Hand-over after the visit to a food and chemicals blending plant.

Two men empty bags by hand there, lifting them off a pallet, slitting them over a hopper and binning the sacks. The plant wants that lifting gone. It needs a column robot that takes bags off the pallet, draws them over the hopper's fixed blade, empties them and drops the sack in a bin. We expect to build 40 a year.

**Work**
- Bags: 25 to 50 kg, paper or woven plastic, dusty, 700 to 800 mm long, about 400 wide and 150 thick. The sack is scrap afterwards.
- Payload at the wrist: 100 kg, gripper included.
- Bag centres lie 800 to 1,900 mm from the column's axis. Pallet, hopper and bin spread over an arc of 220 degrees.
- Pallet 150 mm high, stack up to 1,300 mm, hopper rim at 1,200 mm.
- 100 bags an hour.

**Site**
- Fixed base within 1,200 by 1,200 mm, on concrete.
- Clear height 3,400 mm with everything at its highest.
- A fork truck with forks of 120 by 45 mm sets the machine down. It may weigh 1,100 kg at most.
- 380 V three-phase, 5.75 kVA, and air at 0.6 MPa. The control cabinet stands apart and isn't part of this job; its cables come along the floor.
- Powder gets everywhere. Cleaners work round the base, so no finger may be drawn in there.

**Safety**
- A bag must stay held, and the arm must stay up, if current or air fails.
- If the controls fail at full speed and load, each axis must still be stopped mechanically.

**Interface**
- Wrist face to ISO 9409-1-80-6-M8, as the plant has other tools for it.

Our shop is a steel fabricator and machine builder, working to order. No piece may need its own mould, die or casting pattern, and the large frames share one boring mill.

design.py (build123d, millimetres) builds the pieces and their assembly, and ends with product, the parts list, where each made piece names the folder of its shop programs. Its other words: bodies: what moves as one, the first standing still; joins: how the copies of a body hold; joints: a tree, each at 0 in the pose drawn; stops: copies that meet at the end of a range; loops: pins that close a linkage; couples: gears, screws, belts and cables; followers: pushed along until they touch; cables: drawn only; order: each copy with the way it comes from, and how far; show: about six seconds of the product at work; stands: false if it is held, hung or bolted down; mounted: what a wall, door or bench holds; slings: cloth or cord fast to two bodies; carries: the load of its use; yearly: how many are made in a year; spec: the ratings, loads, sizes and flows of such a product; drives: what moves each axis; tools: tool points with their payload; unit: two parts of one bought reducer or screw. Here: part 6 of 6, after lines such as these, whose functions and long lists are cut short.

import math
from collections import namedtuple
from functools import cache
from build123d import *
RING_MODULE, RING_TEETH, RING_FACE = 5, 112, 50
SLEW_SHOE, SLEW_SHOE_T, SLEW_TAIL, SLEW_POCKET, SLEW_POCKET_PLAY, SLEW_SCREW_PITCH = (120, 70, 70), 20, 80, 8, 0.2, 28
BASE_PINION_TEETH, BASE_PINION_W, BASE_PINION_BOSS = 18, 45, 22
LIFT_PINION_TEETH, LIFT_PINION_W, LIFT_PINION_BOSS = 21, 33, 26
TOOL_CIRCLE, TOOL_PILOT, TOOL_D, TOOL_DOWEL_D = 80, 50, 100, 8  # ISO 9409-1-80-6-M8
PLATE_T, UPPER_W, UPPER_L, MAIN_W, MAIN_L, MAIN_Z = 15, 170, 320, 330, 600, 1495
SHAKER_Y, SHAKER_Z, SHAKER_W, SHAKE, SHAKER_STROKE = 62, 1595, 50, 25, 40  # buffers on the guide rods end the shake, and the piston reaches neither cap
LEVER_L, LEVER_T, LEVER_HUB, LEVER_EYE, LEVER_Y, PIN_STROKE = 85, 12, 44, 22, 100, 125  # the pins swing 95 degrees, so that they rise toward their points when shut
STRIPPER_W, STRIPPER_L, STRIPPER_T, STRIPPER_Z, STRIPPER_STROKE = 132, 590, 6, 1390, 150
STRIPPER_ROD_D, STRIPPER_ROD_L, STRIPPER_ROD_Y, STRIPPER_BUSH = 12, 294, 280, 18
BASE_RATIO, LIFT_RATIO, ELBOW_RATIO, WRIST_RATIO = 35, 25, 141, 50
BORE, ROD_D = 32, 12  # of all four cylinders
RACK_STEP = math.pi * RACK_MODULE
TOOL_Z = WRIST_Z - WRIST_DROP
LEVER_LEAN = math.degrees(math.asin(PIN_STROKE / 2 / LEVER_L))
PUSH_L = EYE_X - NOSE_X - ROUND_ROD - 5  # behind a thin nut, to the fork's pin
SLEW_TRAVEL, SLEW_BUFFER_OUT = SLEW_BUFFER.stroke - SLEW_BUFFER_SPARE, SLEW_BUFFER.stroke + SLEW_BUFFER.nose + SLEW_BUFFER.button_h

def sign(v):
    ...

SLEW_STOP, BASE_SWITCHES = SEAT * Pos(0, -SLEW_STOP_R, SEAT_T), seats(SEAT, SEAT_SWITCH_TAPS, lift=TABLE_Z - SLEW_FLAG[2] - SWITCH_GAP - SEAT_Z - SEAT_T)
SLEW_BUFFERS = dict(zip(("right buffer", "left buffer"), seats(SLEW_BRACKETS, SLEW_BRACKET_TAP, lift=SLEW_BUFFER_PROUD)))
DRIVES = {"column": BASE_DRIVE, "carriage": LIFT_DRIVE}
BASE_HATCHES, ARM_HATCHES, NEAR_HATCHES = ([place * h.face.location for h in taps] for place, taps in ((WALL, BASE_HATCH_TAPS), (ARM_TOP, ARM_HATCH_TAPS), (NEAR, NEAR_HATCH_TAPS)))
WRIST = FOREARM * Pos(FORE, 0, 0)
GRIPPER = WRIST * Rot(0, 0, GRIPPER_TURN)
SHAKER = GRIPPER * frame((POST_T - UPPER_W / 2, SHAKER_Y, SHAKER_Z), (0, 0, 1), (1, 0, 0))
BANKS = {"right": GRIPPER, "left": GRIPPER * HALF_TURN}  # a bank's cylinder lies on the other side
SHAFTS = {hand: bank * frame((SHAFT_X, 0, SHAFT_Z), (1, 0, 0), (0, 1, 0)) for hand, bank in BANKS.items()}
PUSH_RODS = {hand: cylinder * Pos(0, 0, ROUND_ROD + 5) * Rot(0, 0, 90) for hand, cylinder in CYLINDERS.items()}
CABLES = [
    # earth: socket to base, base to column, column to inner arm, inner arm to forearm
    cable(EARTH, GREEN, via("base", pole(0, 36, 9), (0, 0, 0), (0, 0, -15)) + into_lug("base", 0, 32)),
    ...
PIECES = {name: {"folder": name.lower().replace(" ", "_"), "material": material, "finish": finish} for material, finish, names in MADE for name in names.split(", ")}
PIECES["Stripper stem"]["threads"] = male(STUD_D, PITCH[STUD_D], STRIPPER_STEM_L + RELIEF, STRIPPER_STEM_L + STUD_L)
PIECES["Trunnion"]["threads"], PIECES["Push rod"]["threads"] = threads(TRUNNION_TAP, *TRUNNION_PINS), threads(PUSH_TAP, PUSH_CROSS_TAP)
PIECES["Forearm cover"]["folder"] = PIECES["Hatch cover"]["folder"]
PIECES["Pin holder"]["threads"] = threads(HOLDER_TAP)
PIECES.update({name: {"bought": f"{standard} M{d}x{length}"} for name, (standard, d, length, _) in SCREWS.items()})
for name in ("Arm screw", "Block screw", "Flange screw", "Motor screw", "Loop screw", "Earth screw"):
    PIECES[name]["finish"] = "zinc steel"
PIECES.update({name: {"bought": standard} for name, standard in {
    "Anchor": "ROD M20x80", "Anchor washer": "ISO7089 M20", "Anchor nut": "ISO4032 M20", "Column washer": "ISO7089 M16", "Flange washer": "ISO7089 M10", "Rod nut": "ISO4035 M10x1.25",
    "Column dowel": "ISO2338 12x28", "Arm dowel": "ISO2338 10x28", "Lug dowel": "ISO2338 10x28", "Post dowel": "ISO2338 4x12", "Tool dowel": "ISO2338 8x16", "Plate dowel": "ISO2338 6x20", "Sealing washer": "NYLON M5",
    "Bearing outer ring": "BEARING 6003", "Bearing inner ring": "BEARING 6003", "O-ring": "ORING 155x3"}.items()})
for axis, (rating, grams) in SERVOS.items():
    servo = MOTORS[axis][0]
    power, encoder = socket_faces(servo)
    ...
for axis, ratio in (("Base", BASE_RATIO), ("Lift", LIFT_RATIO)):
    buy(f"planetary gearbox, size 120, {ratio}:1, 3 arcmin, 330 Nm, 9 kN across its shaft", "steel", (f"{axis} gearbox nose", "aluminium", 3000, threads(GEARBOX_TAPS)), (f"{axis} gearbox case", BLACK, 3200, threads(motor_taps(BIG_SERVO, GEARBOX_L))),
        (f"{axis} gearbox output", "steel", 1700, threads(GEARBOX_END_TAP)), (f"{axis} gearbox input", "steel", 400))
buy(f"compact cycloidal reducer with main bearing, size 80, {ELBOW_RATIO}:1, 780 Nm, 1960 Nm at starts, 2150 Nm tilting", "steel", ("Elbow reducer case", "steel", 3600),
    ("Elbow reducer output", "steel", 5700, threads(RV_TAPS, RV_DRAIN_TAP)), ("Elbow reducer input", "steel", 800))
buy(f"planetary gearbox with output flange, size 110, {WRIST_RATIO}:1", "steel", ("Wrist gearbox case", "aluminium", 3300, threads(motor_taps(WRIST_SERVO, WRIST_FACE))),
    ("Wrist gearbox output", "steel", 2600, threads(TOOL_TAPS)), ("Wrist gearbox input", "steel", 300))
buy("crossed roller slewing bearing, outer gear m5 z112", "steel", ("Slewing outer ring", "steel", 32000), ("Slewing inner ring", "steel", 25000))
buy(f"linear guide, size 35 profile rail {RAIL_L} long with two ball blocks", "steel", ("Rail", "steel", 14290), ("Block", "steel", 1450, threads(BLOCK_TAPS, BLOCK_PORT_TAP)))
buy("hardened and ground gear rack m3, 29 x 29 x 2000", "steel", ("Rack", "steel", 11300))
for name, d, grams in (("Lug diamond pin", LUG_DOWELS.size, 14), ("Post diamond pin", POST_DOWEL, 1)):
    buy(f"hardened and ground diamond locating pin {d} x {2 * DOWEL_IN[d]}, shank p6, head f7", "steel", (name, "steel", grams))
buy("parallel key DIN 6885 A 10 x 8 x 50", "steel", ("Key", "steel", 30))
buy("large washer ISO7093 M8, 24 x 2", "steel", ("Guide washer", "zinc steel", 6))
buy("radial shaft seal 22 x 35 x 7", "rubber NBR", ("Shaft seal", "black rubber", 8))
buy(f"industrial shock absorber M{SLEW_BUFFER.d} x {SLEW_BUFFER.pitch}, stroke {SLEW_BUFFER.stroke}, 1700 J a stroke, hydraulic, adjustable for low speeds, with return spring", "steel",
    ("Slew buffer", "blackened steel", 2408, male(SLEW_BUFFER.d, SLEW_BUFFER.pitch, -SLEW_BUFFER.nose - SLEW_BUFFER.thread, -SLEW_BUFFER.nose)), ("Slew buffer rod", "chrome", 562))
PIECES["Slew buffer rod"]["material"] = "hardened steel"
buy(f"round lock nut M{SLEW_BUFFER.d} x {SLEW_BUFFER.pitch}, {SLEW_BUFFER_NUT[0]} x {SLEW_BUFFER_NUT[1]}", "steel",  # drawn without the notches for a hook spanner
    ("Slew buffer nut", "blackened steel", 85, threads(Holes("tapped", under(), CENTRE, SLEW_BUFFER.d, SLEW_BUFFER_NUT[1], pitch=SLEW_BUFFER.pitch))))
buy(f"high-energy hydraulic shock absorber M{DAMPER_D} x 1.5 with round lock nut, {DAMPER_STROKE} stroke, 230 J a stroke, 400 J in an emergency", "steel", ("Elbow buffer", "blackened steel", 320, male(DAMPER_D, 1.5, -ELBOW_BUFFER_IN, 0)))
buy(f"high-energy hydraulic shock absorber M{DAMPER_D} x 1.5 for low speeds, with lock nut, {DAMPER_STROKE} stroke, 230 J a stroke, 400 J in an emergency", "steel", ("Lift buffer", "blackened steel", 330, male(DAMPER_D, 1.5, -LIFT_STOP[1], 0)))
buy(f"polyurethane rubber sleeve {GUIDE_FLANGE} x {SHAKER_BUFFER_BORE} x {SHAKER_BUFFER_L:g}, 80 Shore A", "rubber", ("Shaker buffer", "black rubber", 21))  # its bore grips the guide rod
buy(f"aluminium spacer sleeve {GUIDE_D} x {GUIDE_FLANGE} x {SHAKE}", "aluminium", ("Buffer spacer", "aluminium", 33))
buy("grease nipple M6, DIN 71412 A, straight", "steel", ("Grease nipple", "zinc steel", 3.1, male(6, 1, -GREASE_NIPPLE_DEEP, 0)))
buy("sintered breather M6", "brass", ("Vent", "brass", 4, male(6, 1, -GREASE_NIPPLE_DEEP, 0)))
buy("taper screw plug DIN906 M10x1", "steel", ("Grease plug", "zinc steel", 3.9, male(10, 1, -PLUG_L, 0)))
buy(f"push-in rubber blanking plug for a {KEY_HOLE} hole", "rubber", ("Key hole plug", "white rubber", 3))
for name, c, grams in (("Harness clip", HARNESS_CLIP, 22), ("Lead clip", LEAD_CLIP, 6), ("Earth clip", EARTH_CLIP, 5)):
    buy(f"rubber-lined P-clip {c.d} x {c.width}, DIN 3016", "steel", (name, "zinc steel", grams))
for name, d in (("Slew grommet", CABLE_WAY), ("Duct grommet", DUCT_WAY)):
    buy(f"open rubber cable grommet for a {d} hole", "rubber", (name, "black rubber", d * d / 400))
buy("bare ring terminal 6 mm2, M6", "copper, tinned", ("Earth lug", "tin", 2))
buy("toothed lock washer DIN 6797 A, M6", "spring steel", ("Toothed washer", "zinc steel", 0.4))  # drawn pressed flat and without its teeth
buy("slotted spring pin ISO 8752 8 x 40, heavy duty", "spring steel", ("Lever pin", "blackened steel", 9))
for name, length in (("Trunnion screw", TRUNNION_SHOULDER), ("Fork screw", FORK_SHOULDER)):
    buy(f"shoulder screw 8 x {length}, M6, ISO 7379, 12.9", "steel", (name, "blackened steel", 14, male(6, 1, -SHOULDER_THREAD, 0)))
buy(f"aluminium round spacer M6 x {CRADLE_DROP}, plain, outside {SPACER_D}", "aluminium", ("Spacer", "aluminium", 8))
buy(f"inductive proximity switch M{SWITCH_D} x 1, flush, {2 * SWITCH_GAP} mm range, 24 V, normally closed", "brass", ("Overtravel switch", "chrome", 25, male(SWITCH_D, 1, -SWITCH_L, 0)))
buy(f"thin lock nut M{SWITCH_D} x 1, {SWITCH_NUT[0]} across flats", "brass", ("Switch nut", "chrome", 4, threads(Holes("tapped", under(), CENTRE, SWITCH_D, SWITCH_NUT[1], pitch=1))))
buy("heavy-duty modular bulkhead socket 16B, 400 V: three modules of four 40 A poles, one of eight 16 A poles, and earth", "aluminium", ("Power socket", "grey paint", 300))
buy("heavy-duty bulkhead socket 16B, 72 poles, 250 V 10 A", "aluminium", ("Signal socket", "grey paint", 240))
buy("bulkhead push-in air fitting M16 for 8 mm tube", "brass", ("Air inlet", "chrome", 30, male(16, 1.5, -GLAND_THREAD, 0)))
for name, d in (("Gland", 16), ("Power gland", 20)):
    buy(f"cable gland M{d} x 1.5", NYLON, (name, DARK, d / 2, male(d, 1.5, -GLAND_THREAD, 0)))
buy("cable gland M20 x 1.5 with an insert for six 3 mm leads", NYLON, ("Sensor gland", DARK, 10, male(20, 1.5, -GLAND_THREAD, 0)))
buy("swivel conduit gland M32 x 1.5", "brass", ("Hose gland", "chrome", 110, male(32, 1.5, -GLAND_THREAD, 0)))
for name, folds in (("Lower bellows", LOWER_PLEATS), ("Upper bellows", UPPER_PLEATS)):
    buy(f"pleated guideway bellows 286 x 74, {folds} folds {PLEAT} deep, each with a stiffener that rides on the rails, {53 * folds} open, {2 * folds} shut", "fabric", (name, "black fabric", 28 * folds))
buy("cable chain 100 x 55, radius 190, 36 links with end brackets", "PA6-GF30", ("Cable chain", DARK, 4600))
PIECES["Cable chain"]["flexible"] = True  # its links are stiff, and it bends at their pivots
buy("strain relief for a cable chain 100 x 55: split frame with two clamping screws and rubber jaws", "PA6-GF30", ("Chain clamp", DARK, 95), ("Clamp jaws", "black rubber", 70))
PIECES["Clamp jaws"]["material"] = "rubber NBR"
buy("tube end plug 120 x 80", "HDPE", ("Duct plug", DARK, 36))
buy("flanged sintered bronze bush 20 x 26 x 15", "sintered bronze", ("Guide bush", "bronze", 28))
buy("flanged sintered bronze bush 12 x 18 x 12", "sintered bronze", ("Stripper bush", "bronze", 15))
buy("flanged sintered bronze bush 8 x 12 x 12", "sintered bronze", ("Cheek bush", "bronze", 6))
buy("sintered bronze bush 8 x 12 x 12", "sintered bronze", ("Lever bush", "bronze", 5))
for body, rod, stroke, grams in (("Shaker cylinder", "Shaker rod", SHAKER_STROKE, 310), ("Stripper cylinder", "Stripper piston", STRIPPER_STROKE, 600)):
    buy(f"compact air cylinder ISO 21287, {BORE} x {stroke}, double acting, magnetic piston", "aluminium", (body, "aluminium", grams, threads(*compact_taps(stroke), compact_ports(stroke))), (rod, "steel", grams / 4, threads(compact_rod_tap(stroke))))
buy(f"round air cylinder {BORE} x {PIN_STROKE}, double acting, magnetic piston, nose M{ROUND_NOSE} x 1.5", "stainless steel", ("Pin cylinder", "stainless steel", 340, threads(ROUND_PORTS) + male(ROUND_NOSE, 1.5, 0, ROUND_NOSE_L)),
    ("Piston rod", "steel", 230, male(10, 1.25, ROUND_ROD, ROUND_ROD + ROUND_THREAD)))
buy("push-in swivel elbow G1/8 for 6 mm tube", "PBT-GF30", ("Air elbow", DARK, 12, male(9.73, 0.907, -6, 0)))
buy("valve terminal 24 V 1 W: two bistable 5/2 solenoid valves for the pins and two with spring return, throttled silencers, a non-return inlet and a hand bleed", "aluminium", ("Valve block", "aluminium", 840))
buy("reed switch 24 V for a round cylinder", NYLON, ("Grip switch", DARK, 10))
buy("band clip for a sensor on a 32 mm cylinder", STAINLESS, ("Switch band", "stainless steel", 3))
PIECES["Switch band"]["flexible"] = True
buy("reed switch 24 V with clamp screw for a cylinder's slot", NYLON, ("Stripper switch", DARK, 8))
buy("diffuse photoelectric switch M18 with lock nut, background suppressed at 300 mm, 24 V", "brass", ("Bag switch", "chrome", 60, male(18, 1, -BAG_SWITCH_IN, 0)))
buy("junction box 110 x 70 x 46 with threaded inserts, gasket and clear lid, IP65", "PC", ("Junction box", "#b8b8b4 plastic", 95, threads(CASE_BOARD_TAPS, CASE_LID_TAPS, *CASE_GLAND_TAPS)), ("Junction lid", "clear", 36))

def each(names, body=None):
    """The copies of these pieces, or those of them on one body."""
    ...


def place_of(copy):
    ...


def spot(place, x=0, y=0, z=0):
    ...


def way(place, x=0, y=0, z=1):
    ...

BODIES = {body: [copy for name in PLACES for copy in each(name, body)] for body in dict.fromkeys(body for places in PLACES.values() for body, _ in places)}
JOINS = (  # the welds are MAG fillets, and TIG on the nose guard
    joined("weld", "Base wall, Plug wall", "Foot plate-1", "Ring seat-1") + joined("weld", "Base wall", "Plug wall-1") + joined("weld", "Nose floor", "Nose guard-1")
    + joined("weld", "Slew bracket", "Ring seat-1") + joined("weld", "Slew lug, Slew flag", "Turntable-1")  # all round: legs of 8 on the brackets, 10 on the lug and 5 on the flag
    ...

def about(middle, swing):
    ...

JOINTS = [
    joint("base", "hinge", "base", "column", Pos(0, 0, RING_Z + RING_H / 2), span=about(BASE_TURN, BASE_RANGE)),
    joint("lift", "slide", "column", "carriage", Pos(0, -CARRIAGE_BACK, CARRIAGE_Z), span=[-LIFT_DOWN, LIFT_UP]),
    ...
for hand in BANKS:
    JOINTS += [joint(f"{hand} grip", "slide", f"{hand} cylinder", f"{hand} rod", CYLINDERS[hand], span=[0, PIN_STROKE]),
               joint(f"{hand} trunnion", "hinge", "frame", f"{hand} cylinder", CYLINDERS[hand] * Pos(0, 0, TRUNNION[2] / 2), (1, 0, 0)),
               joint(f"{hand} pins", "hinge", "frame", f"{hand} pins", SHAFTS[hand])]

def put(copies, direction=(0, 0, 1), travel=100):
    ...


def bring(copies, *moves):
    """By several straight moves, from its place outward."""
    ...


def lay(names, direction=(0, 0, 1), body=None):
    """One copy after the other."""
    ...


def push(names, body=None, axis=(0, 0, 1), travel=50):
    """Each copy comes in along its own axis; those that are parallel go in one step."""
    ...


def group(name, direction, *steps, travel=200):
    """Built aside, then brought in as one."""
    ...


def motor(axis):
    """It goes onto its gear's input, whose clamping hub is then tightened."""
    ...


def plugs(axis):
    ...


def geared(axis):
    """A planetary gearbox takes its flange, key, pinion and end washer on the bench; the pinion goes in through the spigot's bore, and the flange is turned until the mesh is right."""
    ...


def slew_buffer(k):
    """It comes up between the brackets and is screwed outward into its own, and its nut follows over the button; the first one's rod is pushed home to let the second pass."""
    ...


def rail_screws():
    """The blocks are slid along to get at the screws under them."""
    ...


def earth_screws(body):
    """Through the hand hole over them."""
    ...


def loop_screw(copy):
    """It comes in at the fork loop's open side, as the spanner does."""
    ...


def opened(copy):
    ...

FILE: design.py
def pin_bank(k, hand):
    """A shaft with its holders, lever, bearings and legs, then the cylinder that swings it."""
    pins, bank, shaft = f"{hand} pins", BANKS[hand], SHAFTS[hand]
    holders, ends = each("Pin holder", pins), way(shaft)
    back = way(shaft, *BACK)
    rings = [[f"Bearing {ring} ring-{2 * k + end}" for ring in ("inner", "outer")] for end in (1, 2)]
    return group(
        f"{hand} bank", BACK, put(each("Pin shaft", pins)), *[put([h], ends, MAIN_L) for h in holders[:4]],
        group(f"{hand} lever", ends, put(each("Lever", pins)), push("Lever bush", pins), travel=MAIN_L), push("Lever pin", pins), *[put([h], ends, MAIN_L) for h in holders[4:]],
        push("Holder screw, Pin, Pin screw", pins), put(rings[0], ends), put(rings[1], back), put([f"Leg-{2 * k + 1}"], ends), put([f"Leg-{2 * k + 2}"], back),
    ) + group(
        f"{hand} actuator", way(bank, -1, 0, 0), put(each("Pin cylinder", f"{hand} cylinder") + each("Piston rod", f"{hand} rod")), push("Trunnion, Air elbow", f"{hand} cylinder"),
        push("Rod nut, Push rod", f"{hand} rod"), push("Grip switch", f"{hand} cylinder", (0, 1, 0)), *map(opened, each("Switch band", f"{hand} cylinder")),
        *[group(f"cheek {n}", way(place_of(f"Cheek-{n}"), *BACK), put([f"Cheek-{n}"]), push([f"Cheek bush-{n}"])) for n in (2 * k + 1, 2 * k + 2)], push("Trunnion screw", f"{hand} cylinder"), travel=60,
    ) + push("Fork screw", f"{hand} rod", travel=35)


ABOVE, BACK, FRONT, REAR, LEFT, RIGHT = (0, 0, 1), (0, 0, -1), (0, -1, 0), (0, 1, 0), (-1, 0, 0), (1, 0, 0)
NIPPLES = each("Grease nipple", "carriage")  # of the blocks, the lift's pinion and the elbow
ORDER = [step for run in (
    put("Anchor"), put("Floor plate"),
    group("base box", ABOVE, lay("Foot plate, Base wall, Plug wall"), group("ring seat", ABOVE, put("Ring seat"), lay("Slew bracket", BACK)), push("Power socket, Signal socket, Socket screw, Air inlet"),
          push("Earth lug, Toothed washer, Earth screw, Earth clip, Lead clip screw, Slew grommet", "base"), push("Overtravel switch, Switch nut", "base", travel=70),
          slew_buffer(1), slew_buffer(2), bring("Slew shoe", way(SLEW_STOP, 0, SLEW_SHOE[1], 0), (0, 0, -200)), put("Slew stop"), push("Slew stop screw")),
    push("Anchor washer, Anchor nut"),
    group("turntable", ABOVE, put("Turntable"), lay("Slew lug, Slew flag", BACK), push("Slew grommet, Column dowel, Grease nipple", "column"), put("Slewing outer ring, Slewing inner ring", BACK), push("Inner ring screw")),
    put("Outer ring screw", ABOVE, 130),  # through the turntable's key holes
    group("column", ABOVE, lay("Column foot, Column, Column cap, Bellows bar"), push("Front gusset, Gusset", axis=RIGHT), push("Lift stop, Rail pad, Rack pad"), put("Chain box", LEFT),
          put(["Duct grommet-1"], LEFT, 150), put(["Duct plug-1"], LEFT), push("Power gland, Gland, Overtravel switch, Switch nut, Lift buffer", "column", travel=60),
          *[put(each(name, "column"), REAR, 300) for name in ("Harness clip", "Clip screw", "Earth clip", "Lead clip screw")], earth_screws("column"), push("Fork loop", axis=RIGHT), *map(loop_screw, each("Loop screw"))),
    *[bring([copy for copy in each(name) if sign(place_of(copy).position.X) == hand], (0, 0, 65), (250 * hand, 0, 0)) for name in ("Column washer", "Column screw", "Key hole plug") for hand in (1, -1)],  # under the fork loops
    geared("Base"), push("Drum guard", axis=RIGHT), group("nose", REAR, put("Nose guard"), put("Nose floor", BACK)), push("Guard screw"),
    put("Rail, Block", FRONT), put("Rack", FRONT), rail_screws(),
    group("carriage", FRONT, put("Carriage"), push("Lug dowel, Lug diamond pin, Lift lug, Lift stop screw, Arm dowel")),
    push("Block screw"), push(NIPPLES[:-1]), geared("Lift"), push("Carriage skirt, Skirt screw"),
    group("inner arm", FRONT, lay("Arm bottom, Arm rib, Arm left, Arm right, Arm top"), put("Arm root", REAR), put("Elbow barrel", FRONT), put("Chain duct", LEFT), put("Elbow stop", BACK),
          put(["Duct grommet-2"], LEFT, 200), put(["Duct plug-2"], LEFT), push("Power gland, Gland, Hose gland, Elbow buffer, Overtravel switch, Switch nut", "carriage"), earth_screws("carriage")),
    push("Arm screw"),
    group("reducer", BACK, put("Elbow reducer case, Elbow reducer output, Elbow reducer input"), opened("O-ring-1"), push("Grease plug", "forearm")), push("Reducer screw"),
    group("adapter", ABOVE, put("Motor adapter"), put("Shaft seal", BACK), opened("O-ring-2")), push("Adapter screw"),
    motor("Elbow"), push("Grease plug, Vent", "carriage"), push(NIPPLES[-1:]), plugs("Elbow"),
    group("forearm", BACK, put("Elbow hub"), put("Wrist hub"), put("Far channel", BACK, 150), lay("Elbow lug, Earth boss"), put("Near channel", ABOVE, 150),
          push("Elbow flag, Gland, Hose gland, Lead clip, Lead clip screw", "forearm"), earth_screws("forearm")),
    push("Hub screw, Hub cover, Cover screw"), group("wrist drive", BACK, put("Wrist gearbox case, Wrist gearbox output, Wrist gearbox input"), motor("Wrist"), travel=290), push("Wrist gearbox screw"), plugs("Wrist"),
    push("Tool dowel"), group("stem", BACK, put("Stem"), push("Plate dowel")), push("Tool screw, Lead clip, Lead clip screw", "wrist"),
    group("upper plate", BACK, put("Upper plate"), push("Post dowel, Post diamond pin", "wrist"), lay("Hanger, Shaker bracket", BACK), push("Hanger screw, Guide bush"), put("Shaker cylinder, Shaker rod", way(SHAKER)),
          push("Cylinder screw, Air elbow, Valve block, Valve screw, Junction box, Sealing washer, Box screw, Gland, Sensor gland, Gripper board, Board screw, Junction lid, Lid screw", "wrist")),
    push("Stem screw"),
    group("lower frame", BACK, put("Main plate"), push("Post dowel, Post diamond pin", "frame"), lay("Upright, Drive post"), push("Upright screw, Stripper bush"), push("Bag switch", travel=60),
          group("stripper drive", BACK, put("Cradle"), put("Stripper cylinder, Stripper piston"), push("Cylinder screw, Spacer", "frame"), travel=220), push("Cradle screw, Air elbow", "frame"), push("Stripper switch", axis=RIGHT),
          *[pin_bank(k, hand) for k, hand in enumerate(BANKS)], push("Leg screw, Cheek screw"), put("Stripper stem, Stripper rod", BACK, STRIPPER_ROD_L), push("Stripper plate, Stripper screw")),
    *[put([copy], way(GRIPPER, 0, sign((GRIPPER.inverse() * place_of(copy)).position.Y), 0)) for copy in each("Buffer spacer, Shaker buffer")],
    push("Guide rod", travel=MAIN_W + 10), push("Guide washer, Guide screw, Shaker screw"),
    group("lower cover", FRONT, put("Lower bellows"), put(["Bellows frame-1"], BACK), put(["Bellows frame-3"])),
    group("upper cover", FRONT, put("Upper bellows"), put(["Bellows frame-4"], BACK), put(["Bellows frame-2"])),
    push("Frame screw"), bring("Bellows box", (0, 0, 22), (0, -150, 0)), push("Bellows box screw"),
    *[put(each("Chain clamp, Clamp jaws", body)) for body in DRIVES], put("Cable chain"), push("Chain screw"),
    *[bring([copy], way(hatch, z=25), (0, 0, 20), way(hatch, z=250)) for copy, hatch in zip(each("Hatch cover", "base"), BASE_HATCHES)], push("Hatch cover", "carriage"), push("Column cover, Forearm cover, Hatch screw"),
) for step in run]

AIR = 0.6  # N/mm2
THRUST = round(AIR * math.pi * BORE ** 2 / 4)  # going out; a seventh less going in
GRIP = {f"{hand} grip": PIN_STROKE for hand in BANKS}

product = {
    "name": "Column swing-arm depalletizing robot",
    "yearly": 40,
    "pieces": PIECES,
    "bodies": BODIES,
    "joins": JOINS,
    "joints": JOINTS,
    "stops": [{"joint": "shake", "at": at, "between": [f"Shaker buffer-{buffer}", f"Guide bush-{bush}"]} for at, buffer, bush in ((0, 2, 3), (SHAKE, 1, 1))]
    + [{"joint": "slew stop", "at": at, "between": ["Slew stop-1", "Ring seat-1"]} for at in about(0, SLEW_TRAVEL)],
    "followers": [{"joint": body, "between": [*each("Slew buffer rod", body), "Slew shoe-1"], "toward": -1} for body in SLEW_BUFFERS],
    "loops": [{"between": [f"{hand} rod", f"{hand} pins"], "at": spot(PUSH_RODS[hand], z=PUSH_L), "axis": way(SHAFTS[hand])} for hand in BANKS],
    "couples": [
        {"follows": "base pinion", "drive": "base", "ratio": RING_TEETH / BASE_PINION_TEETH, "between": ["Base pinion-1", "Slewing outer ring-1"]},
        {"follows": "lift pinion", "drive": "lift", "ratio": 360 / (RACK_STEP * LIFT_PINION_TEETH), "between": ["Lift pinion-1", "Rack-1"]},
        *[{"follows": f"{axis.lower()} rotor", "drive": drive, "ratio": ratio, "between": [f"{axis} {unit} input-1", f"{axis} {unit} output-1"], "unit": True} for axis, drive, unit, ratio in
          (("Base", "base pinion", "gearbox", BASE_RATIO), ("Lift", "lift pinion", "gearbox", LIFT_RATIO), ("Elbow", "elbow", "reducer", ELBOW_RATIO), ("Wrist", "wrist", "gearbox", WRIST_RATIO))],
    ],
    "slings": [[copy, "column", "carriage"] for copy in each("Lower bellows, Upper bellows, Cable chain")],  # the bellows fold, and the chain rolls over its arch
    "drives": [  # the peaks of base and lift are the drives' torque limits, set to what the base's shock absorbers and the lift's gearbox take
        {"joint": "base", "by": each("Base stator, Base rotor"), "rated": 1400, "peak": 1400, "speed": 82, "brake": True},
        {"joint": "lift", "by": each("Lift stator, Lift rotor"), "rated": 6900, "peak": 8400, "speed": 395, "brake": True},
        {"joint": "elbow", "by": each("Elbow stator, Elbow rotor"), "rated": 540, "peak": 1610, "speed": 128, "brake": True},
        {"joint": "wrist", "by": each("Wrist stator, Wrist rotor"), "rated": 110, "peak": 330, "speed": 300},
        {"joint": "shake", "by": each("Shaker cylinder, Shaker rod"), "rated": THRUST, "peak": THRUST, "speed": 200},
        {"joint": "strip", "by": each("Stripper cylinder, Stripper piston"), "rated": THRUST, "peak": THRUST, "speed": 300},
        *[{"joint": f"{hand} grip", "by": [f"Pin cylinder-{k}", f"Piston rod-{k}"], "rated": THRUST, "peak": THRUST, "speed": 300} for k, hand in enumerate(BANKS, 1)],
    ],
    "tools": [{"on": "Wrist gearbox output-1", "at": spot(WRIST, z=TOOL_Z), "payload_kg": 100}],
    "carries": [{"on": each("Pin"), "newtons": 700}],
    "cables": CABLES,
    "order": ORDER,
    "show": [
        {"move": {"base": -25, "elbow": -30, "wrist": 55, "lift": -1000}, "seconds": 1.5},
        {"move": GRIP, "seconds": 0.4},
        {"move": {"lift": -200}, "seconds": 1},
        {"move": {"base": 90, "elbow": -70, "wrist": -45}, "seconds": 1.3},
        *[{"move": {"shake": stroke}, "seconds": 0.15} for stroke in (SHAKE, 0, SHAKE, 0)],
        {"move": dict.fromkeys(GRIP, 0), "seconds": 0.3},
        {"move": {"strip": STRIPPER_STROKE}, "seconds": 0.4},
        {"move": dict.fromkeys(("base", "lift", "elbow", "wrist", "strip"), 0), "seconds": 1.2},
    ],
    "stands": False,
    "mounted": each("Floor plate, Anchor"),
    "spec": {"grams": 815000, "volts": 220, "watts": 5750, "mates": [["Wrist gearbox output-1", f"PCD {TOOL_CIRCLE}"]],
             "work": [{"drive": f"{hand} grip", "by": "fluid", "out": f"{hand} pins", "travel": round(2 * LEVER_LEAN), "newtons": 19000, "rated": THRUST} for hand in BANKS]},
}
